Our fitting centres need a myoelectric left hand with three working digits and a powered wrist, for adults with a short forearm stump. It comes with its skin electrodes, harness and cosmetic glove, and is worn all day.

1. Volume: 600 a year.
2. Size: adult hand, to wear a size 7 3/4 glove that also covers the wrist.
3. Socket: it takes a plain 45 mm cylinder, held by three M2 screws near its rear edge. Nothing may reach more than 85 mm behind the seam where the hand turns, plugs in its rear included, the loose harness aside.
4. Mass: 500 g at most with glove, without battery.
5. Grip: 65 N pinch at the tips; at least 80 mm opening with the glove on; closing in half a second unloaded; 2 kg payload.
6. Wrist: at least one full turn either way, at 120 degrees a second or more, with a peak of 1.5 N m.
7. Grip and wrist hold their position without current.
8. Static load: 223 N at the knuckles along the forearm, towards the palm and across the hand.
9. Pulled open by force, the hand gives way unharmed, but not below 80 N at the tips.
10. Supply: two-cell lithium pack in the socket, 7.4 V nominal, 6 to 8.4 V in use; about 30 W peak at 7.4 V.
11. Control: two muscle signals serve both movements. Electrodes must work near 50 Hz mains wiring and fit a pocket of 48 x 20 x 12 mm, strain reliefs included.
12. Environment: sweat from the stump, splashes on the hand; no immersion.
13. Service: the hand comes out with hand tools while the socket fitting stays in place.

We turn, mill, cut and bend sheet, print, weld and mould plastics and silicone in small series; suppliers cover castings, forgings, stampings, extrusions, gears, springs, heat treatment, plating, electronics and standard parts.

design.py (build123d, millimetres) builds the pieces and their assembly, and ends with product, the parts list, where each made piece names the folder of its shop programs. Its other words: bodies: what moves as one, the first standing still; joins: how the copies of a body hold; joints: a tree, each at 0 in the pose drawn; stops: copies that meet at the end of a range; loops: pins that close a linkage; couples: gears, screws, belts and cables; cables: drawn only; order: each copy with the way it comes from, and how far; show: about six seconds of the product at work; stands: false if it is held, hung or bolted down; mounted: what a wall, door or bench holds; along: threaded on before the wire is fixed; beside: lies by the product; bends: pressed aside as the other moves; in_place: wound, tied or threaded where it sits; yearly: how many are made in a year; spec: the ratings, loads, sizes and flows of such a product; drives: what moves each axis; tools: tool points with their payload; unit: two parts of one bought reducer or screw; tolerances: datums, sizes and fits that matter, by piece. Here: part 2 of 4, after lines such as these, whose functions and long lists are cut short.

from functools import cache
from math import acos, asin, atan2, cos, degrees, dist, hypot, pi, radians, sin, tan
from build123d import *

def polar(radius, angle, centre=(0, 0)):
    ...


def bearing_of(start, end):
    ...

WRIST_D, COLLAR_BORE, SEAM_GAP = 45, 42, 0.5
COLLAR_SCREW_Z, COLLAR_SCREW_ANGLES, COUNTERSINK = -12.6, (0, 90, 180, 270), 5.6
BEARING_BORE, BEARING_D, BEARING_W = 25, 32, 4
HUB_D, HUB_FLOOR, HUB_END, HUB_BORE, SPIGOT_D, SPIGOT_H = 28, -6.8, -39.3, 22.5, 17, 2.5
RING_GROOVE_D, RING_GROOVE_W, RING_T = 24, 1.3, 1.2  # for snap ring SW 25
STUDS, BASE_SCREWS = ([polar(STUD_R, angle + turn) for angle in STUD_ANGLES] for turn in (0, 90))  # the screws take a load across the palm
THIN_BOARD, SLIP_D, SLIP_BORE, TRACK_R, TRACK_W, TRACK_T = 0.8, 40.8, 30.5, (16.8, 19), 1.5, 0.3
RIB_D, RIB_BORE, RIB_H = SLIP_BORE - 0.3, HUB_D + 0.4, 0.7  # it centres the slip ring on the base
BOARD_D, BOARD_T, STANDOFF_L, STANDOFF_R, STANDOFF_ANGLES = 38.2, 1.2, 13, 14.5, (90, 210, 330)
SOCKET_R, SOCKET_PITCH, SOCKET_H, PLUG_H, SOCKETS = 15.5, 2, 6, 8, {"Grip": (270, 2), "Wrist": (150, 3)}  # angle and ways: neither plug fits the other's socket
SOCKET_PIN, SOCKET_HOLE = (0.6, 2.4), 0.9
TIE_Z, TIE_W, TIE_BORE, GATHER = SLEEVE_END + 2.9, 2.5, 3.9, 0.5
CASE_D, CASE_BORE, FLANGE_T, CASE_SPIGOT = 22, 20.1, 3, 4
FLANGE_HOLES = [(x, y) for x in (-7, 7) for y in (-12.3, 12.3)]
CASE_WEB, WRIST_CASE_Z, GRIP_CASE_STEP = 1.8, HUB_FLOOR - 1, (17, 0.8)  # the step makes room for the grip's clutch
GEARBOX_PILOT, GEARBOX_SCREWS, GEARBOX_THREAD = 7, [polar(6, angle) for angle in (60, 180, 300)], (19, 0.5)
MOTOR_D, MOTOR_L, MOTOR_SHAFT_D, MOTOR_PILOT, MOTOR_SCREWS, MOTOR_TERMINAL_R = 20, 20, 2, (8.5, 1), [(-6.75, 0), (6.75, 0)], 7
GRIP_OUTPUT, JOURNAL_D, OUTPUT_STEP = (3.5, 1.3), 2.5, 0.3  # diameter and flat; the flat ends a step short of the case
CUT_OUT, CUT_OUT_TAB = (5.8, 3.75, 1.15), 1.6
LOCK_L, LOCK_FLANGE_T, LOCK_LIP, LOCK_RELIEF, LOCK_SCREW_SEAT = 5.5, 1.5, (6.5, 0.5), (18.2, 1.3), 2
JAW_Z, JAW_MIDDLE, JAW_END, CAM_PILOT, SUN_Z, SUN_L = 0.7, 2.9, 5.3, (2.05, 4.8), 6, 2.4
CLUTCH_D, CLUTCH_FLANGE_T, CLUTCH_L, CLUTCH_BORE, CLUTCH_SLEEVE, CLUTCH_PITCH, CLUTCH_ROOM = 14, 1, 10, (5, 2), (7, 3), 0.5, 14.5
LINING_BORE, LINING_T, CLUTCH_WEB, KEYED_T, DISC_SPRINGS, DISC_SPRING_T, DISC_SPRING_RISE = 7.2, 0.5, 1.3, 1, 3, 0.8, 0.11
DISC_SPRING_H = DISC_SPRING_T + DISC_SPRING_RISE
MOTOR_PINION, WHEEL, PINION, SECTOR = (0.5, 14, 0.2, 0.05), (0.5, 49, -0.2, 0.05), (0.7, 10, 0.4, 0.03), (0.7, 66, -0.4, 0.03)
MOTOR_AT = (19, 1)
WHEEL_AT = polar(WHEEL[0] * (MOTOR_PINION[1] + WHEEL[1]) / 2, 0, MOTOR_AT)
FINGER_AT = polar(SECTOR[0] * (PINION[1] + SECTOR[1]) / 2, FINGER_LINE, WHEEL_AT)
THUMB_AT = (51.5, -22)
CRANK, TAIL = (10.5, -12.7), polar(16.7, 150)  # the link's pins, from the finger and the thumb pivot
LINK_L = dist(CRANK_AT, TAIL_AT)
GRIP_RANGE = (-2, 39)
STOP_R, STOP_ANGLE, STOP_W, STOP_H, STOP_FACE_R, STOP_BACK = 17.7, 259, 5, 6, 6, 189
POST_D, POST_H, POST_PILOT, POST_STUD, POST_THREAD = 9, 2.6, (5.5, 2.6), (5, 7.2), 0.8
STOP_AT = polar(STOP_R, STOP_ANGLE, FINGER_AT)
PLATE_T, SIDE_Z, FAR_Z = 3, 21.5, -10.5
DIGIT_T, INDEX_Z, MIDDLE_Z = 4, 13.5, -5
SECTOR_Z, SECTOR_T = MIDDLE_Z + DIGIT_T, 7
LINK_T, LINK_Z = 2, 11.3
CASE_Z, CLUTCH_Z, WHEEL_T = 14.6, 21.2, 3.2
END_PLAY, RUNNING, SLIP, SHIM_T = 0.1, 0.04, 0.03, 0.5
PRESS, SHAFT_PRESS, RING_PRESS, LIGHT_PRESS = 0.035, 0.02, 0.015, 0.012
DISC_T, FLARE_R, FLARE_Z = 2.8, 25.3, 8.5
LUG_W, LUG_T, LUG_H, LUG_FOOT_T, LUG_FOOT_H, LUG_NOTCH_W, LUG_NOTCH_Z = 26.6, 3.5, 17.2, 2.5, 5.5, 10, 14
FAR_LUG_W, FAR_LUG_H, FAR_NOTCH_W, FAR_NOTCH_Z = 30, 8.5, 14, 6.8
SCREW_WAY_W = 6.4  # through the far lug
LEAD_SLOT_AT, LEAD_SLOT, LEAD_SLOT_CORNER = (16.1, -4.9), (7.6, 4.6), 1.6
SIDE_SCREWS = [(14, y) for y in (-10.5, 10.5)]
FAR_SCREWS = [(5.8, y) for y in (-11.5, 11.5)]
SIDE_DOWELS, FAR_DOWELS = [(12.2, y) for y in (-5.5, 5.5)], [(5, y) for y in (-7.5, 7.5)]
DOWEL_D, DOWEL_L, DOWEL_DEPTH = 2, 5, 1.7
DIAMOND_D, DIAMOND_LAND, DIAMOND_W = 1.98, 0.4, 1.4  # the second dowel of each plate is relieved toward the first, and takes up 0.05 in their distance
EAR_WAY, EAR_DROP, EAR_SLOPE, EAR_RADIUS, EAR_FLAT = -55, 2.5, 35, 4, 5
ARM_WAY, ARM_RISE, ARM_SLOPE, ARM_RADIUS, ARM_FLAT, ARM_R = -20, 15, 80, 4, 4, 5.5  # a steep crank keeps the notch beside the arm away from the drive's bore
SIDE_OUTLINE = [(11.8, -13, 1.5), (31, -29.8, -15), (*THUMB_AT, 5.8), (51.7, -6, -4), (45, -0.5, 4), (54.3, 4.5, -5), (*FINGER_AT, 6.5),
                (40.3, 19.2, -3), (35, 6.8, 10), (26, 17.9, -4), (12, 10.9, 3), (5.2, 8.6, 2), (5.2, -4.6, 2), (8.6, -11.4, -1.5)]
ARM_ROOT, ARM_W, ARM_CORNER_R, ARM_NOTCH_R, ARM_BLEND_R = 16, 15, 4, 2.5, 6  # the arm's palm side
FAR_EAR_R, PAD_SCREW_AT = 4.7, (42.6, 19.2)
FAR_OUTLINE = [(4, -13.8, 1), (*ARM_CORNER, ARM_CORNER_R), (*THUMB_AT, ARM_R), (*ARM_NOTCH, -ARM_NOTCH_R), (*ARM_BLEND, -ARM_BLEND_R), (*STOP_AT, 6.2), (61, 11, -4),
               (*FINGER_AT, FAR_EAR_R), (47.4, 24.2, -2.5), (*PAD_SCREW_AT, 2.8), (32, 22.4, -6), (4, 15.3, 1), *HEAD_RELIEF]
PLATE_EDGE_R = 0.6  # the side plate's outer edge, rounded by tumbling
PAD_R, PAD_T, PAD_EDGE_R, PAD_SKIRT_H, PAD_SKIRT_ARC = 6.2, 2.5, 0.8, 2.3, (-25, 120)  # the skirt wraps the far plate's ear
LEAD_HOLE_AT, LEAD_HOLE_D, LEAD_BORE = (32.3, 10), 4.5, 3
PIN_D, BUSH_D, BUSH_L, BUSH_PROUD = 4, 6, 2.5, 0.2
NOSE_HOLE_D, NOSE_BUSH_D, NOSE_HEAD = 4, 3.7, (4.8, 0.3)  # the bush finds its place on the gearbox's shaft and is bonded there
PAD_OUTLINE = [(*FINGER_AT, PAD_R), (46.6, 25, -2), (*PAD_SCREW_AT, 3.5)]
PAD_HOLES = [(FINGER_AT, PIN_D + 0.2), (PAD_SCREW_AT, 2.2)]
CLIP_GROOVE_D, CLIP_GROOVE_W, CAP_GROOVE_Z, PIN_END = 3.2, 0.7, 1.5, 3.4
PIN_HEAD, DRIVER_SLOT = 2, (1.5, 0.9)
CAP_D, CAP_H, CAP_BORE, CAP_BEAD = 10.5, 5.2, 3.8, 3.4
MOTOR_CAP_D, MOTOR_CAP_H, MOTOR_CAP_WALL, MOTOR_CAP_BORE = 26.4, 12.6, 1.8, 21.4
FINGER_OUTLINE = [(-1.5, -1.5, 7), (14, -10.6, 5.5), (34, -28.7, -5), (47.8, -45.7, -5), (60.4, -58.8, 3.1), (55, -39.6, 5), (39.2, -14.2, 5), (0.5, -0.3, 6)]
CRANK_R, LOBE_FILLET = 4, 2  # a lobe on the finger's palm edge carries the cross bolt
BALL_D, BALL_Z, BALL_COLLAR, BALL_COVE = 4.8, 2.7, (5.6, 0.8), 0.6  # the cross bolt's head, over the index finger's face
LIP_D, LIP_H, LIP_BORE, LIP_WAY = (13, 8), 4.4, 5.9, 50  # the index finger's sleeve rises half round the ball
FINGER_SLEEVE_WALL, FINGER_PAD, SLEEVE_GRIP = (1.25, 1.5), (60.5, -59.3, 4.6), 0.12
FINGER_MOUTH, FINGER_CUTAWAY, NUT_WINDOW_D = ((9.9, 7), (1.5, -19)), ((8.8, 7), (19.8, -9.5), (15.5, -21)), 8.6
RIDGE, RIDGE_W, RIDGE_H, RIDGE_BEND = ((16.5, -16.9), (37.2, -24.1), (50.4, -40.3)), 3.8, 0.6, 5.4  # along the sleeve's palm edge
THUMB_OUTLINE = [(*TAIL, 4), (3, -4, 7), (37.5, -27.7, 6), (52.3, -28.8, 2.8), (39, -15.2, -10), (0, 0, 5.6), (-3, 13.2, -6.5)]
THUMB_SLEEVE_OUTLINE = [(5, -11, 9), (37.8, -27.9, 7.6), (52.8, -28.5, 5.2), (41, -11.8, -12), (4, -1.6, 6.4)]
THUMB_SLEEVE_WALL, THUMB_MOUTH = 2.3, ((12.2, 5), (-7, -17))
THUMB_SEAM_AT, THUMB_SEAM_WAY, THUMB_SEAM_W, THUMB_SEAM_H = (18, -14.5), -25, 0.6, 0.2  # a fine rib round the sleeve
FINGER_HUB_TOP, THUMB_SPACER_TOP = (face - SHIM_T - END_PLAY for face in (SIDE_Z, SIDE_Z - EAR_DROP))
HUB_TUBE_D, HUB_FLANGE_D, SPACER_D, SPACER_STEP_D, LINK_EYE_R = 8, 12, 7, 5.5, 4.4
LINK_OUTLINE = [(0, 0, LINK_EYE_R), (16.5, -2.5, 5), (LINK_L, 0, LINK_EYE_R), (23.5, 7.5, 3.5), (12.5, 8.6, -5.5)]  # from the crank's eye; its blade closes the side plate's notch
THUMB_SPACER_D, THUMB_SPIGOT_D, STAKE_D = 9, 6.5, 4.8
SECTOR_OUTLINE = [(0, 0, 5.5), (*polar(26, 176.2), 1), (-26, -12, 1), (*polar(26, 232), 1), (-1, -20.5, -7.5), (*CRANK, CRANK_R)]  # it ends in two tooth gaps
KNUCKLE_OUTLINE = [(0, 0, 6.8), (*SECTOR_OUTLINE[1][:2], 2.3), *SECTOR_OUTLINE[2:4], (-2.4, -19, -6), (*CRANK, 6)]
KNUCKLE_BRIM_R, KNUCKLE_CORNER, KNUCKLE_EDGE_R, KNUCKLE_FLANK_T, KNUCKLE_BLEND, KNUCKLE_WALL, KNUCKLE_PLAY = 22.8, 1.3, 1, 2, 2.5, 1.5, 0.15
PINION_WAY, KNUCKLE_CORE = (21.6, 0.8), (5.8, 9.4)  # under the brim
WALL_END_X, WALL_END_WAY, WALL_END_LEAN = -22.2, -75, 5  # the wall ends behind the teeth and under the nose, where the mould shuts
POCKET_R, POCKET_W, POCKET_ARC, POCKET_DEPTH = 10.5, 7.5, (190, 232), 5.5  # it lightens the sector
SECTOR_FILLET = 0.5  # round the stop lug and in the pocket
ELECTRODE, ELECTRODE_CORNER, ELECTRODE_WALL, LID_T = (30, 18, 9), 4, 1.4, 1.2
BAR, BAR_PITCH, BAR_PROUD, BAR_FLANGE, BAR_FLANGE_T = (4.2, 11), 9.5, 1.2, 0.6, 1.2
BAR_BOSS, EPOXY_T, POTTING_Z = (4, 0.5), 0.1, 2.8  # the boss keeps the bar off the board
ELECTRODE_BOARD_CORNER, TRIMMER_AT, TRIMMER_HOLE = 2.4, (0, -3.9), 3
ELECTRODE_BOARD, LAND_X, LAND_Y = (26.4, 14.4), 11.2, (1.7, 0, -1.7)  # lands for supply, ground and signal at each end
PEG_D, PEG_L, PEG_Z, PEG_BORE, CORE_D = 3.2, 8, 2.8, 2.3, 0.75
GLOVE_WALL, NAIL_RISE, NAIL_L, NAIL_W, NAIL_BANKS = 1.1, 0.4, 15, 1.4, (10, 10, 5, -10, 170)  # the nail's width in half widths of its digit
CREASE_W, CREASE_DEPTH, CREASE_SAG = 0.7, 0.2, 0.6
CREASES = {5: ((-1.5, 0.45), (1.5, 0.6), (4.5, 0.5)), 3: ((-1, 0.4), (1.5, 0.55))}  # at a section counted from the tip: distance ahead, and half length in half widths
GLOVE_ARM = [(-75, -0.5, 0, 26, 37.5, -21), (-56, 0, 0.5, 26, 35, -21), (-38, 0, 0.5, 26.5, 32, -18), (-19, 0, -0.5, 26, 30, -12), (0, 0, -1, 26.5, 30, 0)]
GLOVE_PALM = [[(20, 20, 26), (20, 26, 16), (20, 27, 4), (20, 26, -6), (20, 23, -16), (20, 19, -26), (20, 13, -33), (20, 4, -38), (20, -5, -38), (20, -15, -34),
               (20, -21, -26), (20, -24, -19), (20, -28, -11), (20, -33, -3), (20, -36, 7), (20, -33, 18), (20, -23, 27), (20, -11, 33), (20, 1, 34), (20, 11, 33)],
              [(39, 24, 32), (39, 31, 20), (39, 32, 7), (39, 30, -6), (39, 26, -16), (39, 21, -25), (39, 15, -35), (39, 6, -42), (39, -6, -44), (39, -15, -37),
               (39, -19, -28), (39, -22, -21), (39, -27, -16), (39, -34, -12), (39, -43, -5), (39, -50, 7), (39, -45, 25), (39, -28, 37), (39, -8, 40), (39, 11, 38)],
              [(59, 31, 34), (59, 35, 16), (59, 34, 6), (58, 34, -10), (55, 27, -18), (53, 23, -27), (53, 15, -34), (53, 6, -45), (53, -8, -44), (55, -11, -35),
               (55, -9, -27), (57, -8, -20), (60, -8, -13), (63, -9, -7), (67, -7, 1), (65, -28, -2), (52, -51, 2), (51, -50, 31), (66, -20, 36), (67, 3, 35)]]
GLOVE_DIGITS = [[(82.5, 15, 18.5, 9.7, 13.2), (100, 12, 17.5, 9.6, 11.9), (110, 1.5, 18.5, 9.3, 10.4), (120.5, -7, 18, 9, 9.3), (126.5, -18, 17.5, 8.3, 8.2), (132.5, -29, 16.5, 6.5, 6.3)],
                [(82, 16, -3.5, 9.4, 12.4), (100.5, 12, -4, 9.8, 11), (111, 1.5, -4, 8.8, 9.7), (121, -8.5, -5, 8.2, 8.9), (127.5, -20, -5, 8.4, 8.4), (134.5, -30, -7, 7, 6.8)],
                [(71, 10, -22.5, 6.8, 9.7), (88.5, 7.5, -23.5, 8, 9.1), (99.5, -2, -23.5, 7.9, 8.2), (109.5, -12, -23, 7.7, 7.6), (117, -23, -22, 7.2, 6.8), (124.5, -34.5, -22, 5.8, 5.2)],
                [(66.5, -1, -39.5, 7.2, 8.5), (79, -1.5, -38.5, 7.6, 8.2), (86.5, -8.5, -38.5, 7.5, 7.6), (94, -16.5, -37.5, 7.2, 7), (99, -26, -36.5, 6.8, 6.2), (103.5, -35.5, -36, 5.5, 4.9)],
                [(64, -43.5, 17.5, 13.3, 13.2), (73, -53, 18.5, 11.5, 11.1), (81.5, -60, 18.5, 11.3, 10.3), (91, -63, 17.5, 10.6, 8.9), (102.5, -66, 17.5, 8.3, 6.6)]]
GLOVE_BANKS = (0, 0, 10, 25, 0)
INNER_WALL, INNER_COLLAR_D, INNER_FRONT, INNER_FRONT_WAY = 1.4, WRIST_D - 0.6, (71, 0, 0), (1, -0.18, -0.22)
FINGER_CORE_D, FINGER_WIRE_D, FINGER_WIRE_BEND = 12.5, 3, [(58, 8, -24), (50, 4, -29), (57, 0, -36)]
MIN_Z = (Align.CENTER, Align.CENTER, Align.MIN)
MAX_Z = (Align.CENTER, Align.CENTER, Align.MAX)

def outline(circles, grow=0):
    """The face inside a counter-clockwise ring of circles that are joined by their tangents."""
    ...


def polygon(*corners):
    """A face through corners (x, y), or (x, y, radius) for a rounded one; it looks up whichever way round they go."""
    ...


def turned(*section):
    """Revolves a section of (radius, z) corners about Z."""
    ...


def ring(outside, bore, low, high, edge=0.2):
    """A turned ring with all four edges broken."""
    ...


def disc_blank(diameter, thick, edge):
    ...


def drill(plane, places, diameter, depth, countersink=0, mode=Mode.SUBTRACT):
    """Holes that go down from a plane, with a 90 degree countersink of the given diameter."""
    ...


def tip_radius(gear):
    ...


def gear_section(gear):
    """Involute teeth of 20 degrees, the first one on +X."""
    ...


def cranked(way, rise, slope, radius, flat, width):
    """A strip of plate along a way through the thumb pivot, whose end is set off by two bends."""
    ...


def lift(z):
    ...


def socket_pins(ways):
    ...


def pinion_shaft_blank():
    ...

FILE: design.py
def make_pinion_shaft():
    blank = pinion_shaft_blank()
    with BuildPart() as shaft:
        add(blank)
        extrude(lift(SECTOR_Z - 1) * (Face(Wire.make_circle(6)) - gear_section(PINION)), SECTOR_T + 2, mode=Mode.SUBTRACT)
        with Locations((SLIP / 2 - CLUTCH_BORE[1] - 2, 0, CLUTCH_Z)):
            Box(4, 8, CLUTCH_L, align=MAX_Z, mode=Mode.SUBTRACT)
    return shaft.part


def sector_blank_section():
    return (outline(SECTOR_OUTLINE) & Face(Wire.make_circle(tip_radius(SECTOR)))).face()


def stop_lug():
    """The lug under the sector; its hollow face lies on the post when the hand is open."""
    angle = STOP_ANGLE - GRIP_RANGE[1]
    with BuildSketch() as lug:
        Circle(STOP_R + STOP_W / 2)
        Circle(STOP_R - STOP_W / 2, mode=Mode.SUBTRACT)
        add(polygon((0, 0), polar(2 * STOP_R, STOP_BACK), polar(2 * STOP_R, angle)), mode=Mode.INTERSECT)
        with Locations(polar(STOP_FACE_R - POST_D / 2, angle + 90, polar(STOP_R, angle))):
            Circle(STOP_FACE_R, mode=Mode.SUBTRACT)
    return lug.face()


def sector_pocket():
    with BuildSketch() as pocket:
        SlotArc(CenterArc((0, 0), POCKET_R, POCKET_ARC[0], POCKET_ARC[1] - POCKET_ARC[0], mode=Mode.PRIVATE), POCKET_W)
    return pocket.face()


def make_sector():
    blank, lug, pocket = sector_blank_section(), stop_lug(), sector_pocket()
    with BuildPart() as sector:
        extrude(gear_section(SECTOR), SECTOR_T)
        extrude(lug, STOP_H, dir=(0, 0, -1))
        fillet(sector.faces().filter_by(Plane.XY).sort_by(Axis.Z)[1].inner_wires()[0].edges(), SECTOR_FILLET)
        extrude(lift(-STOP_H) * blank, STOP_H + SECTOR_T, dir=(0, 0, 1), mode=Mode.INTERSECT)
        extrude(pocket, POCKET_DEPTH, dir=(0, 0, 1), mode=Mode.SUBTRACT)
        fillet(sector.faces().filter_by(Plane.XY).sort_by(Axis.Z)[-2].edges(), SECTOR_FILLET)
        drill(lift(SECTOR_T), [(0, 0)], HUB_TUBE_D, SECTOR_T)
        drill(lift(SECTOR_T), [CRANK], PIN_D, SECTOR_T)
    return sector.part


# Palm


def base_blank():
    r, bore = WRIST_D / 2, SPIGOT_D / 2
    with BuildPart() as blank:
        turned((bore + 0.3, 0), (RIB_BORE / 2, 0), (RIB_BORE / 2, -RIB_H), (RIB_D / 2 - 0.2, -RIB_H), (RIB_D / 2, 0.2 - RIB_H), (RIB_D / 2, 0),
               (r - 0.3, 0), (r, 0.3), (r, DISC_T), (FLARE_R, FLARE_Z), (FLARE_R, LUG_H), (bore, LUG_H), (bore, 0.3))
    return blank.part


def make_base():
    blank, along = base_blank(), (Align.CENTER, Align.MAX, Align.MIN)
    with BuildPart() as base:
        with Locations((0, 0, DISC_T)):
            Box(60, 60, DISC_T + RIB_H, align=MAX_Z)
        with Locations((0, SIDE_Z)):
            Box(LUG_W, LUG_T, LUG_H, align=along)
            Box(LUG_W, LUG_T + LUG_FOOT_T, LUG_FOOT_H, align=along)
        with Locations((0, FAR_Z)):
            Box(FAR_LUG_W, LUG_T, FAR_LUG_H, align=along)
        add(blank, mode=Mode.INTERSECT)
        with Locations((MOTOR_AT[1], SIDE_Z, LUG_NOTCH_Z)):  # room for the motor pinion
            Box(LUG_NOTCH_W, LUG_T, LUG_H, align=along, mode=Mode.SUBTRACT)
        with Locations((MOTOR_AT[1], FAR_Z, FAR_NOTCH_Z)):  # room for the drive's flange
            Box(FAR_NOTCH_W, LUG_T, LUG_H, align=along, mode=Mode.SUBTRACT)
        with Locations((0, FAR_Z, DISC_T)):
            Box(SCREW_WAY_W, LUG_T, LUG_H, align=along, mode=Mode.SUBTRACT)
        with BuildSketch(lift(-RIB_H)):
            with Locations(LEAD_SLOT_AT):
                RectangleRounded(*LEAD_SLOT, LEAD_SLOT_CORNER)
        extrude(amount=RIB_H + DISC_T, mode=Mode.SUBTRACT)
        drill(lift(DISC_T), STUDS, 3.2, DISC_T)
        drill(lift(DISC_T), BASE_SCREWS, 3.2, DISC_T, countersink=COUNTERSINK)
        for face, screws, hole, dowels in ((SIDE_Z, SIDE_SCREWS, 3, SIDE_DOWELS), (FAR_Z, FAR_SCREWS, 3.2, FAR_DOWELS)):
            seat = Plane((0, face, 0), x_dir=(0, 0, 1), z_dir=(0, 1, 0))
            drill(seat, screws, hole, LUG_T)
            drill(seat, dowels, DOWEL_D, LUG_T)
    return base.part


def side_plate_blank():
    with BuildPart() as blank:
        extrude(lift(-EAR_DROP) * outline(SIDE_OUTLINE), PLATE_T + EAR_DROP)
        add(cranked(EAR_WAY, -EAR_DROP, EAR_SLOPE, EAR_RADIUS, EAR_FLAT, 130), mode=Mode.INTERSECT)
        outer = [edge for face in blank.faces() if face.normal_at().Z > 0.5 for edge in face.edges()]
        fillet([edge for edge in outer if outer.count(edge) == 1], PLATE_EDGE_R)
    return blank.part


def make_side_plate():
    blank = side_plate_blank()
    with BuildPart() as plate:
        add(blank)
        top = lift(PLATE_T)
        drill(top, SIDE_SCREWS, 3.2, PLATE_T, countersink=COUNTERSINK)
        drill(top, [MOTOR_AT], NOSE_HOLE_D, PLATE_T)
        drill(top, [WHEEL_AT], PIN_D + 0.2, PLATE_T)
        for places, diameter, depth in (([WHEEL_AT], BUSH_D, BUSH_L - BUSH_PROUD), (SIDE_DOWELS, DOWEL_D, DOWEL_DEPTH)):  # blind, with the drill's point
            drill(lift(depth), places, diameter, depth)
            with Locations(*((*place, depth) for place in places)):
                Cone(diameter / 2 - 0.1, 0, 0.3 * (diameter - 0.2), align=MIN_Z, mode=Mode.SUBTRACT)
        drill(top, [FINGER_AT, THUMB_AT], PIN_D, PLATE_T + EAR_DROP)
    return plate.part


def arm_strip():
    """The part of the far plate's outline that is cranked."""
    with BuildSketch() as strip:
        with Locations(Pos(*THUMB_AT) * Rot(0, 0, ARM_WAY) * Pos(-ARM_ROOT, ARM_R + 0.5)):
            Rectangle(ARM_ROOT + 10, ARM_W + 1, align=(Align.MIN, Align.MAX))
    return strip.sketch


def make_far_plate():
    plan, strip = outline(FAR_OUTLINE), arm_strip()
    with BuildPart() as plate:
        extrude(plan & strip, PLATE_T + ARM_RISE, dir=(0, 0, 1))
        add(cranked(ARM_WAY, ARM_RISE, ARM_SLOPE, ARM_RADIUS, ARM_FLAT, 2 * ARM_W), mode=Mode.INTERSECT)
        extrude(plan - strip, PLATE_T, dir=(0, 0, 1))
        top = lift(PLATE_T)
        drill(top, [MOTOR_AT], CASE_D, PLATE_T)
        drill(top, [WHEEL_AT], BUSH_D, PLATE_T)
        drill(top, [FINGER_AT], PIN_D, PLATE_T)
        drill(top, [STOP_AT], POST_PILOT[0], PLATE_T)
        drill(top, FAR_DOWELS, DOWEL_D, PLATE_T)
        drill(top, [LEAD_HOLE_AT], LEAD_HOLE_D, PLATE_T)
        drill(top, FAR_SCREWS, 3, PLATE_T)
        drill(top, [PAD_SCREW_AT] + [(MOTOR_AT[0] + x, MOTOR_AT[1] + y) for x, y in FLANGE_HOLES], 2, PLATE_T)
        drill(lift(PLATE_T + ARM_RISE), [THUMB_AT], PIN_D, PLATE_T)
    return plate.part


def make_stop_post():
    r, stud, pilot, foot = POST_D / 2, POST_STUD[0] / 2, (POST_PILOT[0] - SLIP) / 2, FAR_Z + PLATE_T
    start, step, end = foot - POST_STUD[1], foot - POST_PILOT[1], foot + POST_H
    with BuildPart() as post:
        turned((0, start), (stud - 0.5, start), (stud, start + 0.5), (stud, step), (pilot, step + 0.25), (pilot, foot), (r - 0.1, foot), (r, foot + 0.1), (r, end - 0.2),
               (r - 0.2, end), (0, end))
    return post.part


# Pressing closes a bush's bore, so the bushes and the thumb spacer are reamed again in their seats.


def make_bush():
    with BuildPart() as bush:
        ring(BUSH_D + PRESS, PIN_D, 0, BUSH_L)
    return bush.part


def make_nose_bush():
    r, bore, head, top = NOSE_BUSH_D / 2, JOURNAL_D / 2, NOSE_HEAD[0] / 2, PLATE_T + NOSE_HEAD[1]
    with BuildPart() as bush:
        turned((bore + 0.2, 0), (r - 0.2, 0), (r, 0.2), (r, PLATE_T), (head, PLATE_T), (head, top - 0.1), (head - 0.1, top), (bore + 0.2, top), (bore, top - 0.2), (bore, 0.2))
    return bush.part


def make_thrust_pad():
    bore, (start, end) = FAR_EAR_R + 0.15, PAD_SKIRT_ARC
    skirt = polygon((bore, 0), (bore + 0.05, -PAD_SKIRT_H), (PAD_R - 0.05, -PAD_SKIRT_H, PAD_EDGE_R), (PAD_R, 0))
    with BuildPart() as pad:
        extrude(outline(PAD_OUTLINE), PAD_T, taper=1)
        fillet(pad.faces().sort_by(Axis.Z)[-1].edges(), PAD_EDGE_R)
        with Locations(Pos(*FINGER_AT) * Rot(0, 0, start)):
            add(revolve(Plane.XZ * skirt, Axis.Z, end - start, mode=Mode.PRIVATE))
        for place, diameter in PAD_HOLES:
            drill(lift(PAD_T), [place], diameter, PAD_T)
    return pad.part


def clip_end(face, way):
    """A pin's section from a plate's outer face, through the grooves for its clip and its cap, to its end."""
    r, groove = (PIN_D - SLIP) / 2, CLIP_GROOVE_D / 2
    steps = [step for z in (0, CAP_GROOVE_Z) for step in ((r, z), (groove, z), (groove, z + CLIP_GROOVE_W), (r, z + CLIP_GROOVE_W))]
    steps += [(r, PIN_END - 0.4), (r - 0.4, PIN_END), (0, PIN_END)]
    return [(radius, face + way * z) for radius, z in steps]


def make_finger_pin():
    with BuildPart() as pin:
        turned(*clip_end(FAR_Z, -1)[::-1], *clip_end(SIDE_Z + PLATE_T, 1))
    return pin.part


def pin_head(face, height):
    return [(0, face - height), (3.2, face - height), (3.5, face - height + 0.3), (3.5, face)]


def make_thumb_pin():
    arm = FAR_Z + ARM_RISE
    with BuildPart() as pin:
        turned(*pin_head(arm, PIN_HEAD), ((PIN_D - SLIP) / 2, arm), *clip_end(SIDE_Z + PLATE_T - EAR_DROP, 1))
        with Locations((0, 0, arm - PIN_HEAD)):
            Box(8, *DRIVER_SLOT, align=MIN_Z, mode=Mode.SUBTRACT)
    return pin.part


def make_pivot_cap():
    r, bore, bead = CAP_D / 2, CAP_BORE / 2, CAP_BEAD / 2
    with BuildPart() as cap:
        turned((3.75, 0), (r, 0), (r - 0.1, CAP_H, 4), (0, CAP_H), (0, PIN_END), (bore, PIN_END, 0.4), (bore, CAP_GROOVE_Z + 0.75),
               (bead, CAP_GROOVE_Z + 0.5), (bead, CAP_GROOVE_Z + 0.25), (bore + 0.3, 0.9), (3.7, 0.9, 0.2))
    return cap.part


MOTOR_CAP_WINDOW = (4, 3.8)


def motor_cap_body():
    r, (wide, high) = MOTOR_CAP_D / 2, MOTOR_CAP_WINDOW
    with BuildPart() as body:
        turned((0, 0), (r - 0.2, 0, 1), (r, MOTOR_CAP_H), (0, MOTOR_CAP_H))
        with BuildSketch():
            with Locations((r - 1, 0)):
                Rectangle(6, wide)
        extrude(amount=high, taper=3, mode=Mode.SUBTRACT)
    return body.part


def make_motor_cap():
    body, bore = motor_cap_body(), MOTOR_CAP_BORE / 2
    hollow = polygon((0, MOTOR_CAP_H), (bore + 0.4, MOTOR_CAP_H), (bore, MOTOR_CAP_H - 0.7), (bore, MOTOR_CAP_H - 3), (bore - 0.15, MOTOR_CAP_WALL, 0.5), (0, MOTOR_CAP_WALL))
    with BuildPart() as cap:
        add(body)
        revolve(Plane.XZ * hollow, Axis.Z, mode=Mode.SUBTRACT)
    return cap.part


# Digits


def finger_section():
    with BuildSketch() as section:
        add(outline(FINGER_OUTLINE))
        with Locations(CRANK):
            Circle(CRANK_R)
        corners = [v for v in section.vertices() if abs(dist((v.X, v.Y), CRANK) - CRANK_R) < 0.01]
        fillet(corners, LOBE_FILLET)
    return section.face()


def make_finger():
    section = finger_section()
    with BuildPart() as finger:
        extrude(section, DIGIT_T, dir=(0, 0, 1))
        drill(lift(DIGIT_T), [(0, 0)], HUB_TUBE_D, DIGIT_T)
        drill(lift(DIGIT_T), [CRANK], PIN_D, DIGIT_T)
    return finger.part


def make_thumb():
    with BuildPart() as thumb:
        extrude(outline(THUMB_OUTLINE), DIGIT_T)
        drill(lift(DIGIT_T), [(0, 0)], THUMB_SPIGOT_D, DIGIT_T)
        drill(lift(DIGIT_T), [TAIL], PIN_D, DIGIT_T, countersink=STAKE_D)
    return thumb.part


def sleeve_core(circles):
    """The hollow of a sleeve, a little smaller than its digit so that it grips."""
    return extrude(lift(SLEEVE_GRIP) * outline(circles, -SLEEVE_GRIP), DIGIT_T - 2 * SLEEVE_GRIP, mode=Mode.PRIVATE)


def sleeve_ridge():
    proud = FINGER_SLEEVE_WALL[1] + RIDGE_H
    with BuildPart() as ridge:
        with BuildSketch(lift(-proud)):
            with BuildLine():
                FilletPolyline(*RIDGE, radius=RIDGE_BEND)
            trace(line_width=RIDGE_W)
        extrude(amount=DIGIT_T + 2 * proud)
        fillet([edge for edge in ridge.edges().filter_by(Plane.XY) if abs(edge.length - RIDGE_W) > 0.01], 1.5)
    return ridge.part


def finger_sleeve_body():
    (edge, side), ridge = FINGER_SLEEVE_WALL, sleeve_ridge()
    circles = [(x, y, r + edge) for x, y, r in FINGER_OUTLINE]
    circles[4] = FINGER_PAD
    with BuildPart() as body:
        extrude(lift(-side) * outline(circles), DIGIT_T + 2 * side)
        fillet(body.edges().filter_by(Plane.XY), 2.3)
        add(ridge)
        extrude(lift(-5) * polygon(*FINGER_MOUTH, (-20, -19), (-20, 10)), 15, mode=Mode.SUBTRACT)
    return body.part


@cache
def finger_sleeve():
    """It is cut away for the knuckle cover on its inner side, and notched for the finger's lobe."""
    body = finger_sleeve_body()
    with BuildPart() as sleeve:
        add(body)
        add(sleeve_core(FINGER_OUTLINE), mode=Mode.SUBTRACT)
        extrude(lift(SLEEVE_GRIP) * polygon(*FINGER_CUTAWAY, (0, -21), (0, 7)), -5, mode=Mode.SUBTRACT)
        drill(lift(DIGIT_T - SLEEVE_GRIP), [CRANK], 2 * CRANK_R + 1, DIGIT_T)
    return sleeve.part


def bolt_notch(width):
    """It opens from the cross bolt to the palm edge of a sleeve's outer side."""
    with BuildSketch(lift(DIGIT_T / 2)) as notch:
        with Locations(polar(width / 2, 180 + LIP_WAY, CRANK)):
            SlotCenterToCenter(width, width, rotation=LIP_WAY)
    return notch.sketch


def make_index_sleeve():
    plain, notch, face, top, (foot, crest) = finger_sleeve(), bolt_notch(LIP_BORE), DIGIT_T + FINGER_SLEEVE_WALL[1], DIGIT_T + LIP_H, LIP_D
    lip = polygon((0, face - 1), (foot / 2, face - 1), (foot / 2, face - 0.1), (crest / 2 + 0.6, face + 0.8, 2), (crest / 2, top, 0.8), (0, top))
    with BuildPart() as sleeve:
        add(plain)
        with Locations(Pos(*CRANK) * Rot(0, 0, LIP_WAY - 80)):
            add(revolve(Plane.XZ * lip, Axis.Z, 160, mode=Mode.PRIVATE))
        extrude(notch, DIGIT_T + LIP_H, mode=Mode.SUBTRACT)
    return sleeve.part


def make_middle_sleeve():
    plain, notch = finger_sleeve(), bolt_notch(NUT_WINDOW_D)
    with BuildPart() as sleeve:
        add(plain)
        extrude(notch, 2 * DIGIT_T, mode=Mode.SUBTRACT)  # for the cross bolt's nut
        mirror(about=lift(DIGIT_T / 2), mode=Mode.REPLACE)
    return sleeve.part


def thumb_sleeve_form(grow=0):
    with BuildPart() as form:
        extrude(lift(-THUMB_SLEEVE_WALL - grow) * outline(THUMB_SLEEVE_OUTLINE, grow), DIGIT_T + 2 * (THUMB_SLEEVE_WALL + grow))
        fillet(form.edges().filter_by(Plane.XY), 3 + grow)
    return form.part


def thumb_sleeve_body():
    form, grown = thumb_sleeve_form(), thumb_sleeve_form(THUMB_SEAM_H)
    with BuildPart() as body:
        with Locations(Pos(*THUMB_SEAM_AT) * Rot(0, 0, THUMB_SEAM_WAY)):
            Box(THUMB_SEAM_W, 40, 20)
        add(grown, mode=Mode.INTERSECT)
        add(form)
        extrude(lift(-5) * polygon(*THUMB_MOUTH, (-20, -17), (-20, 10), (12, 10)), 15, mode=Mode.SUBTRACT)
        drill(lift(10), [(0, 0)], 13.4, 15)
    return body.part


def make_thumb_sleeve():
    body = thumb_sleeve_body()
    with BuildPart() as sleeve:
        add(body)
        add(sleeve_core(THUMB_OUTLINE), mode=Mode.SUBTRACT)
    return sleeve.part

def make_finger_hub():
    r, flange, top, face = (HUB_TUBE_D - RUNNING) / 2, HUB_FLANGE_D / 2, FINGER_HUB_TOP, INDEX_Z + DIGIT_T
    seat, bore = BUSH_D / 2, PIN_D / 2 + 0.5
    with BuildPart() as hub:
        turned((seat + 0.2, MIDDLE_Z), (r - 0.3, MIDDLE_Z), (r, MIDDLE_Z + 0.4), (r, face), (flange, face), (flange, top - 0.4), (flange - 0.4, top),
               (seat + 0.2, top), (seat, top - 0.2), (seat, top - BUSH_L), (bore, top - BUSH_L), (bore, MIDDLE_Z + BUSH_L), (seat, MIDDLE_Z + BUSH_L), (seat, MIDDLE_Z + 0.2))
    return hub.part


KNUCKLE_FLANK, KNUCKLE_FLOOR, KNUCKLE_H = SECTOR_T + KNUCKLE_FLANK_T, LINK_Z - 0.3 - SECTOR_Z, INDEX_Z - END_PLAY - SECTOR_Z


def knuckle_section():
    with BuildSketch() as section:
        add(outline(KNUCKLE_OUTLINE))
        Circle(KNUCKLE_BRIM_R, mode=Mode.INTERSECT)
        fillet([v for v in section.vertices() if abs(hypot(v.X, v.Y) - KNUCKLE_BRIM_R) < 0.01 and abs(v.Y) > 0.1], KNUCKLE_CORNER)
    return section.face()


def knuckle_body():
    """A barrel and a nose from finger to finger, which blend into a flank over the sector; the link swings behind the nose's wall."""
    section, barrel, nose = knuckle_section(), KNUCKLE_OUTLINE[0], KNUCKLE_OUTLINE[-1]
    recess = outline([(0, 0, barrel[2] - KNUCKLE_WALL), (-12, -30, 1), (*CRANK, LINK_EYE_R + 0.3)]) - Face(Wire.make_circle(barrel[2] - 0.4))
    with BuildPart() as body:
        Box(4 * KNUCKLE_BRIM_R, 4 * KNUCKLE_BRIM_R, KNUCKLE_FLANK, align=MIN_Z)
        extrude(lift(KNUCKLE_FLANK) * outline([barrel, nose], 0.2), KNUCKLE_H - KNUCKLE_FLANK, taper=1)
        fillet(body.faces().filter_by(Plane.XY).sort_by(Axis.Z)[1].inner_wires()[0].edges(), KNUCKLE_BLEND)
        extrude(lift(END_PLAY) * section, KNUCKLE_H, taper=0.6, mode=Mode.INTERSECT)
        extrude(lift(KNUCKLE_FLOOR) * recess, KNUCKLE_H, mode=Mode.SUBTRACT)
        flank = body.faces().filter_by(Plane.XY).sort_by(Axis.Z)[1]
        fillet(flank.edges().filter_by(GeomType.LINE).sort_by(Axis.Y)[-1], KNUCKLE_EDGE_R)
    return body.part


def knuckle_room():
    """The room for the sector, open to the pinion and to the palm."""
    hub, back, *_, nose = SECTOR_OUTLINE
    plan = outline([hub, back, (-26, -30, 1), (0, -30, 1), nose], KNUCKLE_PLAY)
    with BuildPart() as room:
        extrude(plan, SECTOR_T + PINION_WAY[1], taper=0.6)
        with Locations((0, 0, SECTOR_T)):
            Cylinder(PINION_WAY[0], PINION_WAY[1], align=MIN_Z, mode=Mode.SUBTRACT)
    return room.part


def knuckle_window():
    """The opening between the two ends of the wall; it widens away from the flank."""
    far, nose = WALL_END_X - 5, polar(15, WALL_END_WAY, CRANK)
    plan = polygon((0, 0), (WALL_END_X, 0), (WALL_END_X, 8), (far, 8), (far, nose[1]), nose, CRANK)
    with BuildPart() as window:
        extrude(offset(plan, SECTOR_T * tan(radians(WALL_END_LEAN)), kind=Kind.INTERSECTION, mode=Mode.PRIVATE), SECTOR_T, taper=WALL_END_LEAN)
    return window.part


def make_knuckle_cover():
    body, room, window = knuckle_body(), knuckle_room(), knuckle_window()
    middle = Pos(CRANK[0] / 2, CRANK[1] / 2) * Rot(0, 0, bearing_of((0, 0), CRANK))
    with BuildPart() as cover:
        add(body)
        add([room, window], mode=Mode.SUBTRACT)
        for place, bore, top in (((0, 0), HUB_TUBE_D, KNUCKLE_H), (CRANK, SPACER_D, KNUCKLE_FLOOR)):
            with Locations((*place, SECTOR_T)):
                Cone(bore / 2 + 0.2, bore / 2 + 0.1, top - SECTOR_T, align=MIN_Z, mode=Mode.SUBTRACT)
        for z, less in ((SECTOR_T, 0), (KNUCKLE_FLOOR - KNUCKLE_WALL, 0.2)):  # cored out
            with BuildSketch(Plane(middle).offset(z)):
                RectangleRounded(KNUCKLE_CORE[0] - less, KNUCKLE_CORE[1] - less, 1)
        loft(mode=Mode.SUBTRACT)
    return cover.part


def make_link_spacer():
    r, step, bore, low = SPACER_D / 2, (SPACER_STEP_D - RUNNING) / 2, PIN_D / 2, SECTOR_Z + SECTOR_T
    with BuildPart() as spacer:
        turned((bore + 0.2, low), (r - 0.2, low), (r, low + 0.2), (r, LINK_Z - END_PLAY), (step, LINK_Z - END_PLAY), (step, INDEX_Z - 0.2), (step - 0.2, INDEX_Z),
               (bore, INDEX_Z), (bore, low + 0.2))
    return spacer.part


RELIEF_D, RELIEF_W, BOLT_SLOT = 2.3, 1.3, (0.5, 0.8)  # a driver in the slot holds the bolt while its nut is tightened
BOLT_RELIEF, BOLT_END, BOLT_HEAD = MIDDLE_Z + RELIEF_W, MIDDLE_Z - 3.8, INDEX_Z + DIGIT_T


def cross_bolt_blank():
    r, collar, neck = (PIN_D - SLIP) / 2, BALL_COLLAR[0] / 2, BOLT_HEAD + BALL_COLLAR[1]
    with BuildPart() as blank:
        turned((0, BOLT_END), (1.1, BOLT_END), (1.5, BOLT_END + 0.4), (1.5, MIDDLE_Z), (RELIEF_D / 2, MIDDLE_Z), (RELIEF_D / 2, BOLT_RELIEF), (r - 0.3, BOLT_RELIEF),
               (r, BOLT_RELIEF + 0.3), (r, BOLT_HEAD), (collar, BOLT_HEAD), (collar, neck), (0, neck))
    return blank.part


def make_cross_bolt():
    blank = cross_bolt_blank()
    with BuildPart() as bolt:
        add(blank)
        with Locations((0, 0, BOLT_HEAD + BALL_Z)):
            Sphere(BALL_D / 2)
        fillet(bolt.faces().filter_by(Plane.XY).sort_by(Axis.Z)[-1].inner_wires()[0].edges(), BALL_COVE)
        with Locations((0, 0, BOLT_END)):
            Box(PIN_D, *BOLT_SLOT, align=MIN_Z, mode=Mode.SUBTRACT)
    return bolt.part


def make_link():
    with BuildPart() as link:
        extrude(outline(LINK_OUTLINE), LINK_T)
        drill(lift(LINK_T), [(0, 0), (LINK_L, 0)], SPACER_STEP_D, LINK_T)
    return link.part


def link_pin_shank():
    step = (SPACER_STEP_D - RUNNING) / 2
    return [*pin_head(LINK_Z - END_PLAY, 1.2), (step, LINK_Z - END_PLAY), (step, INDEX_Z), ((PIN_D - SLIP) / 2, INDEX_Z)]


def make_link_pin():  # its end is riveted into the thumb's countersink
    r, top = (PIN_D - SLIP) / 2, INDEX_Z + DIGIT_T
    with BuildPart() as pin:
        turned(*link_pin_shank(), (r, top - STAKE_D / 2 + r), (STAKE_D / 2, top), (0, top))
    return pin.part


def make_thumb_spacer():
    r, spigot, bore, low = THUMB_SPACER_D / 2, (THUMB_SPIGOT_D + PRESS) / 2, PIN_D / 2, FAR_Z + ARM_RISE + PLATE_T + END_PLAY
    with BuildPart() as spacer:
        turned((bore + 0.2, low), (r - 0.3, low), (r, low + 0.3), (r, INDEX_Z), (spigot, INDEX_Z), (spigot, THUMB_SPACER_TOP - 0.3), (spigot - 0.3, THUMB_SPACER_TOP),
               (bore + 0.2, THUMB_SPACER_TOP), (bore, THUMB_SPACER_TOP - 0.2), (bore, low + 0.2))
    return spacer.part


# Electrodes

BAR_PLACES = [(BAR_PITCH * k, 0) for k in (-1, 0, 1)]
BAR_Z = ELECTRODE[2] - ELECTRODE_WALL - BAR_FLANGE_T
ELECTRODE_BOARD_Z = BAR_Z - BAR_BOSS[1] - EPOXY_T


def electrode_section(inset):
    with BuildSketch(mode=Mode.PRIVATE) as section:
        RectangleRounded(ELECTRODE[0] - 2 * inset, ELECTRODE[1] - 2 * inset, ELECTRODE_CORNER - inset)
    return section.sketch


def electrode_body():
    with BuildPart() as body:
        extrude(lift(LID_T) * electrode_section(0), ELECTRODE[2] - LID_T, taper=1)
        fillet(body.faces().sort_by(Axis.Z)[-1].edges(), 1.5)
    return body.part


def electrode_room():
    with BuildPart() as room:
        extrude(lift(LID_T) * electrode_section(ELECTRODE_WALL), ELECTRODE[2] - ELECTRODE_WALL - LID_T, taper=1)
        fillet(room.faces().sort_by(Axis.Z)[-1].edges(), 0.4)
        with BuildSketch(Plane.YZ):  # notches for the pegs
            with Locations((0, PEG_Z)):
                Circle(PEG_D / 2)
                Rectangle(PEG_D, PEG_Z - LID_T, align=(Align.CENTER, Align.MAX))
        extrude(amount=ELECTRODE[0] / 2, both=True)
        with BuildSketch(lift(BAR_Z)):
            with Locations(*BAR_PLACES):
                SlotOverall(BAR[1] + 0.2, BAR[0] + 0.2, rotation=90)
        extrude(amount=ELECTRODE[2] - BAR_Z)
    return room.part


def make_electrode_case():
    body, room = electrode_body(), electrode_room()
    with BuildPart() as case:
        add(body)
        add(room, mode=Mode.SUBTRACT)
    return case.part


def make_electrode_lid():
    with BuildPart() as lid:
        extrude(lift(LID_T) * electrode_section(0), -LID_T, taper=3)
        with BuildSketch(lift(LID_T)):  # ribs locate it in the case
            with GridLocations(1, ELECTRODE[1] - 2 * ELECTRODE_WALL - 1.2, 1, 2):
                SlotOverall(ELECTRODE[0] - 2 * ELECTRODE_CORNER, 1)
            with GridLocations(ELECTRODE[0] - 2 * ELECTRODE_WALL - 1.2, 7.6, 2, 2):
                SlotOverall(2.6, 1, rotation=90)
        extrude(amount=0.8)
        drill(lift(LID_T), [(TRIMMER_AT[0], -TRIMMER_AT[1])], TRIMMER_HOLE, LID_T)  # for setting the gain
    return lid.part


def make_electrode_bar():
    with BuildPart() as bar:
        with BuildSketch():
            SlotOverall(BAR[1], BAR[0], rotation=90)
        extrude(amount=BAR_FLANGE_T + ELECTRODE_WALL + BAR_PROUD)
        fillet(bar.faces().sort_by(Axis.Z)[-1].edges(), 1)
        with BuildSketch():
            SlotOverall(BAR[1] + 2 * BAR_FLANGE, BAR[0] + 2 * BAR_FLANGE, rotation=90)
        extrude(amount=BAR_FLANGE_T)
        Cylinder(BAR_BOSS[0] / 2, BAR_BOSS[1], align=MAX_Z)
    return bar.part


def make_electrode_board():
    with BuildPart() as board:
        with BuildSketch():
            RectangleRounded(*ELECTRODE_BOARD, ELECTRODE_BOARD_CORNER)
        extrude(amount=THIN_BOARD)
    return board.part


def make_potting():  # it covers the board, its parts and the joints of the cores, and leaves the trimmer's top free
    board, bar = make_electrode_board(), make_electrode_bar()
    with BuildPart() as potting:
        extrude(lift(LID_T) * electrode_section(ELECTRODE_WALL), ELECTRODE[2] - ELECTRODE_WALL - LID_T, taper=1)
        fillet(potting.faces().sort_by(Axis.Z)[-1].edges(), 0.4)
        split(bisect_by=lift(POTTING_Z))
        add(lift(ELECTRODE_BOARD_Z - THIN_BOARD) * board, mode=Mode.SUBTRACT)
        with Locations(*((*place, BAR_Z) for place in BAR_PLACES)):
            add(bar, mode=Mode.SUBTRACT)
        drill(lift(BAR_Z), BAR_PLACES, BAR_BOSS[0], BAR_Z - ELECTRODE_BOARD_Z)
    return potting.part


# Glove: a cage of quads over the sections, smoothed into one skin of bicubic patches


def digit_plane(sections, k, bank):
    """The plane of a digit's section k: Z toward the tip, and Y toward the back of the hand."""
    before, centre, after = (Vector(sections[min(max(n, 0), len(sections) - 1)][:3]) for n in (k - 1, k, k + 1))
    along = (after - before).normalized()
    return Plane(centre, x_dir=Vector(0, *polar(1, 90 - bank)).cross(along).cross(along), z_dir=along)


def glove_cage():
    """Points and quads: 20 points round the arm and the palm, which part into five digits with four each."""
    points, quads, swell = [], [], 1.075  # a digit's skin lies inside its cage

    def number(ring_points):
        points.extend(map(Vector, ring_points))
        return list(range(len(points) - len(ring_points), len(points)))

    def bridge(*rings):
        quads.extend((a[k - 1], b[k - 1], b[k], a[k]) for a, b in zip(rings, rings[1:]) for k in range(len(a)))

    ovals = [[Vector(0, polar(high, angle - bank)[0], -polar(wide, angle - bank)[1]).rotate(Axis.X, -bank) + (x, y, z) for angle in range(-45, 315, 18)]
             for x, y, z, high, wide, bank in GLOVE_ARM]
    rings = [number(ring_points) for ring_points in ovals + GLOVE_PALM]
    digits = [[number([digit_plane(sections, k, bank).from_local_coords((swell * wide * x, swell * high * y)) for x, y in ((-1, 1), (1, 1), (1, -1), (-1, -1))])
               for k, (*_, wide, high) in enumerate(sections)] for sections, bank in zip(GLOVE_DIGITS, GLOVE_BANKS)]
    knuckles, roots = rings[-1], [finger[0] for finger in digits[:4]]
    bridge(*rings)
    bridge(knuckles[:15] + knuckles[19:], [k for root in roots for k in root[:2]] + [k for root in roots[::-1] for k in root[2:]])
    bridge([knuckles[18], *knuckles[15:18]], digits[4][0])
    quads.append(tuple(knuckles[k] for k in (18, 15, 14, 19)))  # the webs
    quads.extend((a[1], a[2], b[3], b[0]) for a, b in zip(roots, roots[1:]))
    for digit in digits:
        bridge(*digit)
        quads.append(tuple(digit[-1][::-1]))
    return points, quads, rings[0]


def patches(points, quads, rim):
    """The 4 x 4 poles of each quad's patch, after Catmull and Clark; rim lists the points of the open edge."""
    inner, around, beside = {}, {}, {}
    valence = [4 if k in rim else sum(k in quad for quad in quads) for k in range(len(points))]
    for quad in quads:
        for k in range(4):
            v, after, opposite, before = (quad[(k + n) % 4] for n in range(4))
            pole = inner[quad, v] = (points[v] * valence[v] + (points[after] + points[before]) * 2 + points[opposite]) / (valence[v] + 5)
            around.setdefault(v, []).append(pole)
            for other in (after, before):
                beside.setdefault((v, other), []).append(pole)
    mean = lambda poles: sum(poles, Vector()) / len(poles)
    edge = {(v, w): mean(poles) if len(poles) == 2 else (points[v] * 2 + points[w]) / 3 for (v, w), poles in beside.items()}
    corner = {v: mean([edge[v, w] for w in rim if (v, w) in edge] if v in rim else poles) for v, poles in around.items()}
    return [[[corner[a], edge[a, d], edge[d, a], corner[d]], [edge[a, b], inner[q, a], inner[q, d], edge[d, c]],
             [edge[b, a], inner[q, b], inner[q, c], edge[c, d]], [corner[b], edge[b, c], edge[c, b], corner[c]]] for q in quads for a, b, c, d in [q]]


@cache
def glove_skin(inset):
    """The faces of the glove's outside, or of its inside, and their wire at the cuff."""
    points, quads, rim = glove_cage()
    shifts = [Vector() for _ in points]
    for a, b, c, d in 12 * quads:  # each point creeps inward until it lies the wall's thickness behind all its quads
        normal = (points[c] - points[a]).cross(points[d] - points[b]).normalized()
        for k in (a, b, c, d):
            shifts[k] += normal * 0.2 * (inset - normal.dot(shifts[k]))
    for k in rim:
        shifts[k] = Vector(0, shifts[k].Y, shifts[k].Z)
    faces = [Face.make_bezier_surface(poles) for poles in patches([point - shift for point, shift in zip(points, shifts)], quads, rim)]
    return faces, Wire([edge for face in faces[: len(rim)] for edge in face.edges() if abs((edge @ 0.5).X - GLOVE_ARM[0][0]) < 1e-6])


def glove_body(inset):
    faces, cuff = glove_skin(inset)
    return Solid(Shell([*faces, Face(cuff)])).fix()


def digit_back(sections, k, bank):
    """The plane through a digit's section k that looks to its back, with X toward the tip."""
    section = digit_plane(sections, k, -bank)
    return Plane(section.origin, x_dir=section.z_dir, z_dir=section.y_dir)


@cache
def glove_outside():
    """The outer form, with a raised nail on each digit and creases over its knuckles."""
    grown, shrunk = glove_body(-NAIL_RISE), glove_body(CREASE_DEPTH)
    with BuildPart() as hand:
        add(glove_body(0), clean=False)
        for sections, bank in zip(GLOVE_DIGITS, NAIL_BANKS):
            wide, high = sections[-2][3:]
            bed = digit_back(sections, len(sections) - 1, bank) * Pos(-NAIL_L / 2 - sections[-1][4] / 3, 0)
            with BuildSketch(bed):
                Ellipse(NAIL_L / 2, NAIL_W * wide / 2)
            add((extrude(amount=high + 3, mode=Mode.PRIVATE) & grown).solids().sort_by_distance(bed.position)[0], clean=False)
            for k, lines in ((len(sections) - count, lines) for count, lines in CREASES.items() if count < len(sections)):
                back, (wide, high) = digit_back(sections, k, bank), sections[k][3:]
                with BuildSketch(back):
                    for ahead, half in lines:
                        ends = [(ahead + CREASE_SAG, side * half * wide) for side in (-1, 1)]
                        SlotArc(Edge.make_three_point_arc(ends[0], (ahead, 0), ends[1]), CREASE_W)
                add(extrude(amount=high + 2, dir=back.z_dir, mode=Mode.PRIVATE) - shrunk, mode=Mode.SUBTRACT, clean=False)
    return hand.part


def make_glove():
    (_, cuff), (inside, mouth) = glove_skin(0), glove_skin(GLOVE_WALL)
    outside = [face for face in glove_outside().faces() if face.center().X > GLOVE_ARM[0][0] + 1]
    with BuildPart() as glove:
        add(Solid(Shell([*outside, *inside, Face(cuff, [mouth])])).fix(), clean=False)
    return glove.part


def palm_length(inset, start, beyond=0):
    """The glove's form from the wrist to the inner hand's front."""
    front = Plane(INNER_FRONT, z_dir=INNER_FRONT_WAY).offset(beyond)
    return glove_body(inset).split(Plane.YZ.offset(start)).split(front, Keep.BOTTOM)


def inner_hand_form():
    return palm_length(GLOVE_WALL - SLEEVE_GRIP, 0.1)


def inner_hand_room():
    with BuildPart() as room:
        add(palm_length(GLOVE_WALL - SLEEVE_GRIP + INNER_WALL, DISC_T, 0.5), clean=False)
        with BuildSketch(Plane.YZ):
            Circle(INNER_COLLAR_D / 2)
        extrude(amount=DISC_T + 1, clean=False)
    return room.part


def make_inner_hand():
    form, room = inner_hand_form(), inner_hand_room()
    with BuildPart() as inner:
        add(form, clean=False)
        add(room, mode=Mode.SUBTRACT, clean=False)
    return inner.part


# Bought pieces


def make_finger_core():  # it fills the glove's ring and little fingers, which are posed by hand
    ring_finger, little_finger = ([section[:3] for section in finger[:-1]] for finger in GLOVE_DIGITS[2:4])
    with BuildPart() as core:
        for way_points, diameter in ((ring_finger, FINGER_CORE_D), (little_finger, FINGER_CORE_D), ([*ring_finger[1::-1], *FINGER_WIRE_BEND, *little_finger[:2]], FINGER_WIRE_D)):
            with BuildLine() as wire:
                Spline(*way_points)
            with BuildSketch(Plane(wire.line @ 0, z_dir=wire.line % 0)):
                Circle(diameter / 2)
            sweep()
        add(glove_body(GLOVE_WALL - SLEEVE_GRIP), mode=Mode.INTERSECT, clean=False)  # the glove squeezes the foam
    return core.part


def make_screw(kind, d, length):
    """Cap (ISO 4762), pan (ISO 7045), countersunk (ISO 10642), flat and raised countersunk (ISO 7046, 7047) and set screws, with their recesses."""
    r, tip = d / 2, 0.1 * d
    shank = [(0, -length), (r - tip, -length), (r, tip - length)]
    head, height = (0.95 * d, d) if kind == "cap" else {("pan", 2): (2, 1.6), ("pan", 3): (2.8, 2.4), ("raised", 3): (2.75, 0.75)}.get((kind, d), (2.75, 0))
    crown = {"cap": [(r, 0), (head, 0), (head, height - tip), (head - tip, height), (0, height)],
             "pan": [(r, 0), (head, 0), (head, height, 0.65 * height), (0, height)],
             "countersunk": [(r, -0.62 * d), (1.12 * d, 0), (0, 0)],
             "flat": [(r, r - head), (head, 0), (0, 0)],
             "raised": [(r, r - head), (head, 0), (head / 3, height, 2.5), (0, height)],
             "set": [(r, 0), (0, 0)]}[kind]
    with BuildPart() as screw:
        turned(*shank, *crown)
        if kind in ("pan", "flat", "raised"):
            for turn in (0, 90):
                wing = polygon((-0.55 * d, height), (-0.2 * d, height - 0.6 * d), (0.2 * d, height - 0.6 * d), (0.55 * d, height))
                extrude(Rot(0, 0, turn) * (Plane.XZ * wing), 0.1 * d, both=True, mode=Mode.SUBTRACT)
        else:
            with BuildSketch(lift(crown[-1][1])):
                RegularPolygon(d * {"cap": 0.4, "countersunk": 0.33, "set": 0.25}[kind], 6, major_radius=False)
            extrude(amount=-0.45 * d, mode=Mode.SUBTRACT)
    return screw.part


def make_nut(d=3, flats=5.5, high=2.4):
    r = flats / 2
    with BuildPart() as nut:
        with BuildSketch():
            RegularPolygon(r, 6, major_radius=False)
        extrude(amount=high)
        add(revolve(Plane.XZ * polygon((0, 0), (r, 0), (1.2 * r, 0.35), (1.2 * r, high - 0.35), (r, high), (0, high)), Axis.Z, mode=Mode.PRIVATE), mode=Mode.INTERSECT)
        drill(lift(high), [(0, 0)], d, high)
    return nut.part


def make_standoff():
    with BuildPart() as standoff:
        with BuildSketch():
            RegularPolygon(1.75, 6, major_radius=False)
        extrude(amount=STANDOFF_L)
        Cylinder(1, 3, align=MAX_Z)
        drill(lift(STANDOFF_L), [(0, 0)], 2, 5)
    return standoff.part


def make_dowel():
    return disc_blank(DOWEL_D, DOWEL_L, 0.2)


def make_diamond_dowel():  # its two lands lie on X
    r, middle, blank = DIAMOND_D / 2, DOWEL_L / 2, disc_blank(DIAMOND_D, DOWEL_L, 0.2)
    with BuildPart() as dowel:
        add(blank)
        with BuildSketch(lift(middle)):
            Circle(DOWEL_D)
            add(polygon(*((side * x, side * y) for side in (1, -1) for x, y in ((r, -DIAMOND_LAND / 2), (r, DIAMOND_LAND / 2), (0, DIAMOND_W / 2)))), mode=Mode.SUBTRACT)
        extrude(amount=middle, mode=Mode.SUBTRACT)
    return dowel.part


def make_disc_spring():  # as fitted
    r, bore = CLUTCH_D / 2, LINING_BORE / 2
    with BuildPart() as spring:
        turned((bore, DISC_SPRING_RISE), (r, 0), (r, DISC_SPRING_T), (bore, DISC_SPRING_H))
    return spring.part


def make_washer(outside, bore, thick):
    with BuildPart() as washer:
        turned((bore / 2, 0), (outside / 2, 0), (outside / 2, thick), (bore / 2, thick))
    return washer.part


def make_clip():
    with BuildPart() as clip:
        with BuildSketch():
            Circle(3.5)
            Circle(CLIP_GROOVE_D / 2, mode=Mode.SUBTRACT)
            add(polygon((0, -1.35), (1.2, -1.35), (3.6, -1.6), (3.6, 1.6), (1.2, 1.35), (0, 1.35)), mode=Mode.SUBTRACT)
        extrude(amount=0.6)
    return clip.part


def make_retaining_ring():
    with BuildPart() as snap_ring:
        with BuildSketch():
            Circle(RING_GROOVE_D / 2 + 1.5)
            Circle(RING_GROOVE_D / 2, mode=Mode.SUBTRACT)
            Rectangle(RING_GROOVE_D, 2, align=(Align.MIN, Align.CENTER), mode=Mode.SUBTRACT)
        extrude(amount=RING_T)
    return snap_ring.part


def make_cable_tie():
    with BuildPart() as tie:
        with BuildSketch():
            Circle(TIE_BORE / 2 + 1)
            with Locations((TIE_BORE / 2 + 2, 0)):
                Rectangle(3.6, 4.4)
            Circle(TIE_BORE / 2, mode=Mode.SUBTRACT)
        extrude(amount=TIE_W)
    return tie.part


def make_bearing_ring(outside, bore):
    with BuildPart() as race:
        ring(outside, bore, 0, BEARING_W)
    return race.part


def make_motor():
    r, shaft, pilot, boss = MOTOR_D / 2, MOTOR_SHAFT_D / 2 + 0.03, (MOTOR_PILOT[0] - SLIP) / 2, MOTOR_PILOT[1]
    with BuildPart() as motor:
        turned((shaft, 0.5), (LOCK_LIP[0] / 2, 0.5), (LOCK_LIP[0] / 2, boss), (pilot, boss), (pilot, 0), (r, 0), (r, 0.5 - MOTOR_L), (r - 0.5, -MOTOR_L), (0, -MOTOR_L),
               (0, 1 - MOTOR_L), (shaft, 1 - MOTOR_L), (shaft, 3 - MOTOR_L), (r - 1.5, 3 - MOTOR_L), (r - 1.5, -3), (shaft, -3))
        drill(Plane.XY, MOTOR_SCREWS, 1.6, 2.6)
        with Locations(*((0, side * MOTOR_TERMINAL_R, -MOTOR_L) for side in (-1, 1))):
            Box(0.4, 1.6, 1, align=MAX_Z)
    return motor.part


def make_rotor():  # its shaft is knurled under the backlock's driver
    r, shaft, knurl, end = MOTOR_D / 2 - 1.8, MOTOR_SHAFT_D / 2, (MOTOR_SHAFT_D + PRESS) / 2, CAM_PILOT[1] - 0.3
    with BuildPart() as rotor:
        turned((0, end), (shaft - 0.2, end), (shaft, end - 0.2), (shaft, JAW_MIDDLE), (knurl, JAW_MIDDLE - 0.2), (knurl, JAW_Z), (shaft, JAW_Z), (shaft, -3.2),
               (r, -3.2), (r, 3.2 - MOTOR_L), (shaft, 3.2 - MOTOR_L), (shaft, 1.1 - MOTOR_L), (0, 1.1 - MOTOR_L))
    return rotor.part


def make_cut_out():
    with BuildPart() as cut_out:
        Box(*CUT_OUT, align=MIN_Z)
        with Locations((0, 0, CUT_OUT[2] / 2)):
            Box(CUT_OUT[0] + 2 * CUT_OUT_TAB, 2, 0.15)
    return cut_out.part


GEARBOX_THREAD_L = LOCK_L - LOCK_FLANGE_T + 0.5


def make_gearbox(length, output):
    r, pilot, shaft, thread = MOTOR_D / 2, (GEARBOX_PILOT - SLIP) / 2, output[0] / 2 + 0.02, GEARBOX_THREAD[0] / 2
    with BuildPart() as gearbox:
        turned((shaft, CASE_WEB), (pilot, CASE_WEB), (pilot, 0), (r, 0), (r, -length), (thread, -length), (thread, GEARBOX_THREAD_L - length),
               (r - 1.5, GEARBOX_THREAD_L - length), (r - 1.5, -3.5), (shaft, -3.5))
        drill(Plane.XY, GEARBOX_SCREWS, 2, 3.1)
    return gearbox.part


def make_gearbox_output(length, output, flat_l, nose=0):
    r, shaft, journal, flat = MOTOR_D / 2 - 1.7, (output[0] - SLIP) / 2, (JOURNAL_D - SLIP) / 2, CASE_WEB + OUTPUT_STEP
    carrier, shoulder = SUN_Z + SUN_L + END_PLAY - LOCK_FLANGE_T - length, flat + flat_l
    end = [(journal, shoulder), (journal, shoulder + nose - 0.3), (journal - 0.3, shoulder + nose), (0.5, shoulder + nose), (0, shoulder + nose - 0.5)] if nose else [(0, shoulder)]
    with BuildPart() as carrier_shaft:
        turned((0, carrier), (r, carrier), (r, -3.6), (shaft, -3.6), (shaft, shoulder - 0.3), (shaft - 0.3, shoulder), *end)
        with Locations((SLIP / 2 - output[1] - 2, 0, flat)):
            Box(4, 6, flat_l, align=MIN_Z, mode=Mode.SUBTRACT)
    return carrier_shaft.part


def plug_section(ways, grow=0):
    with BuildSketch(mode=Mode.PRIVATE) as section:
        Rectangle(SOCKET_PITCH * ways + 0.6 + 2 * grow, 3 + 2 * grow)
        with Locations((0, 1.5)):  # the key
            Rectangle(1.4 + 2 * grow, 1.2 + 2 * grow)
    return section.sketch


def make_socket(ways):
    with BuildPart() as socket:
        extrude(plug_section(ways, 0.6), SOCKET_H)
        extrude(lift(1) * plug_section(ways), SOCKET_H, mode=Mode.SUBTRACT)
        drill(Plane.XY, socket_pins(ways), *SOCKET_PIN, mode=Mode.ADD)
    return socket.part


def make_plug(ways):
    with BuildPart() as plug:
        extrude(lift(1) * plug_section(ways), PLUG_H - 1)
        drill(lift(PLUG_H), socket_pins(ways), 1.5, 4)
    return plug.part
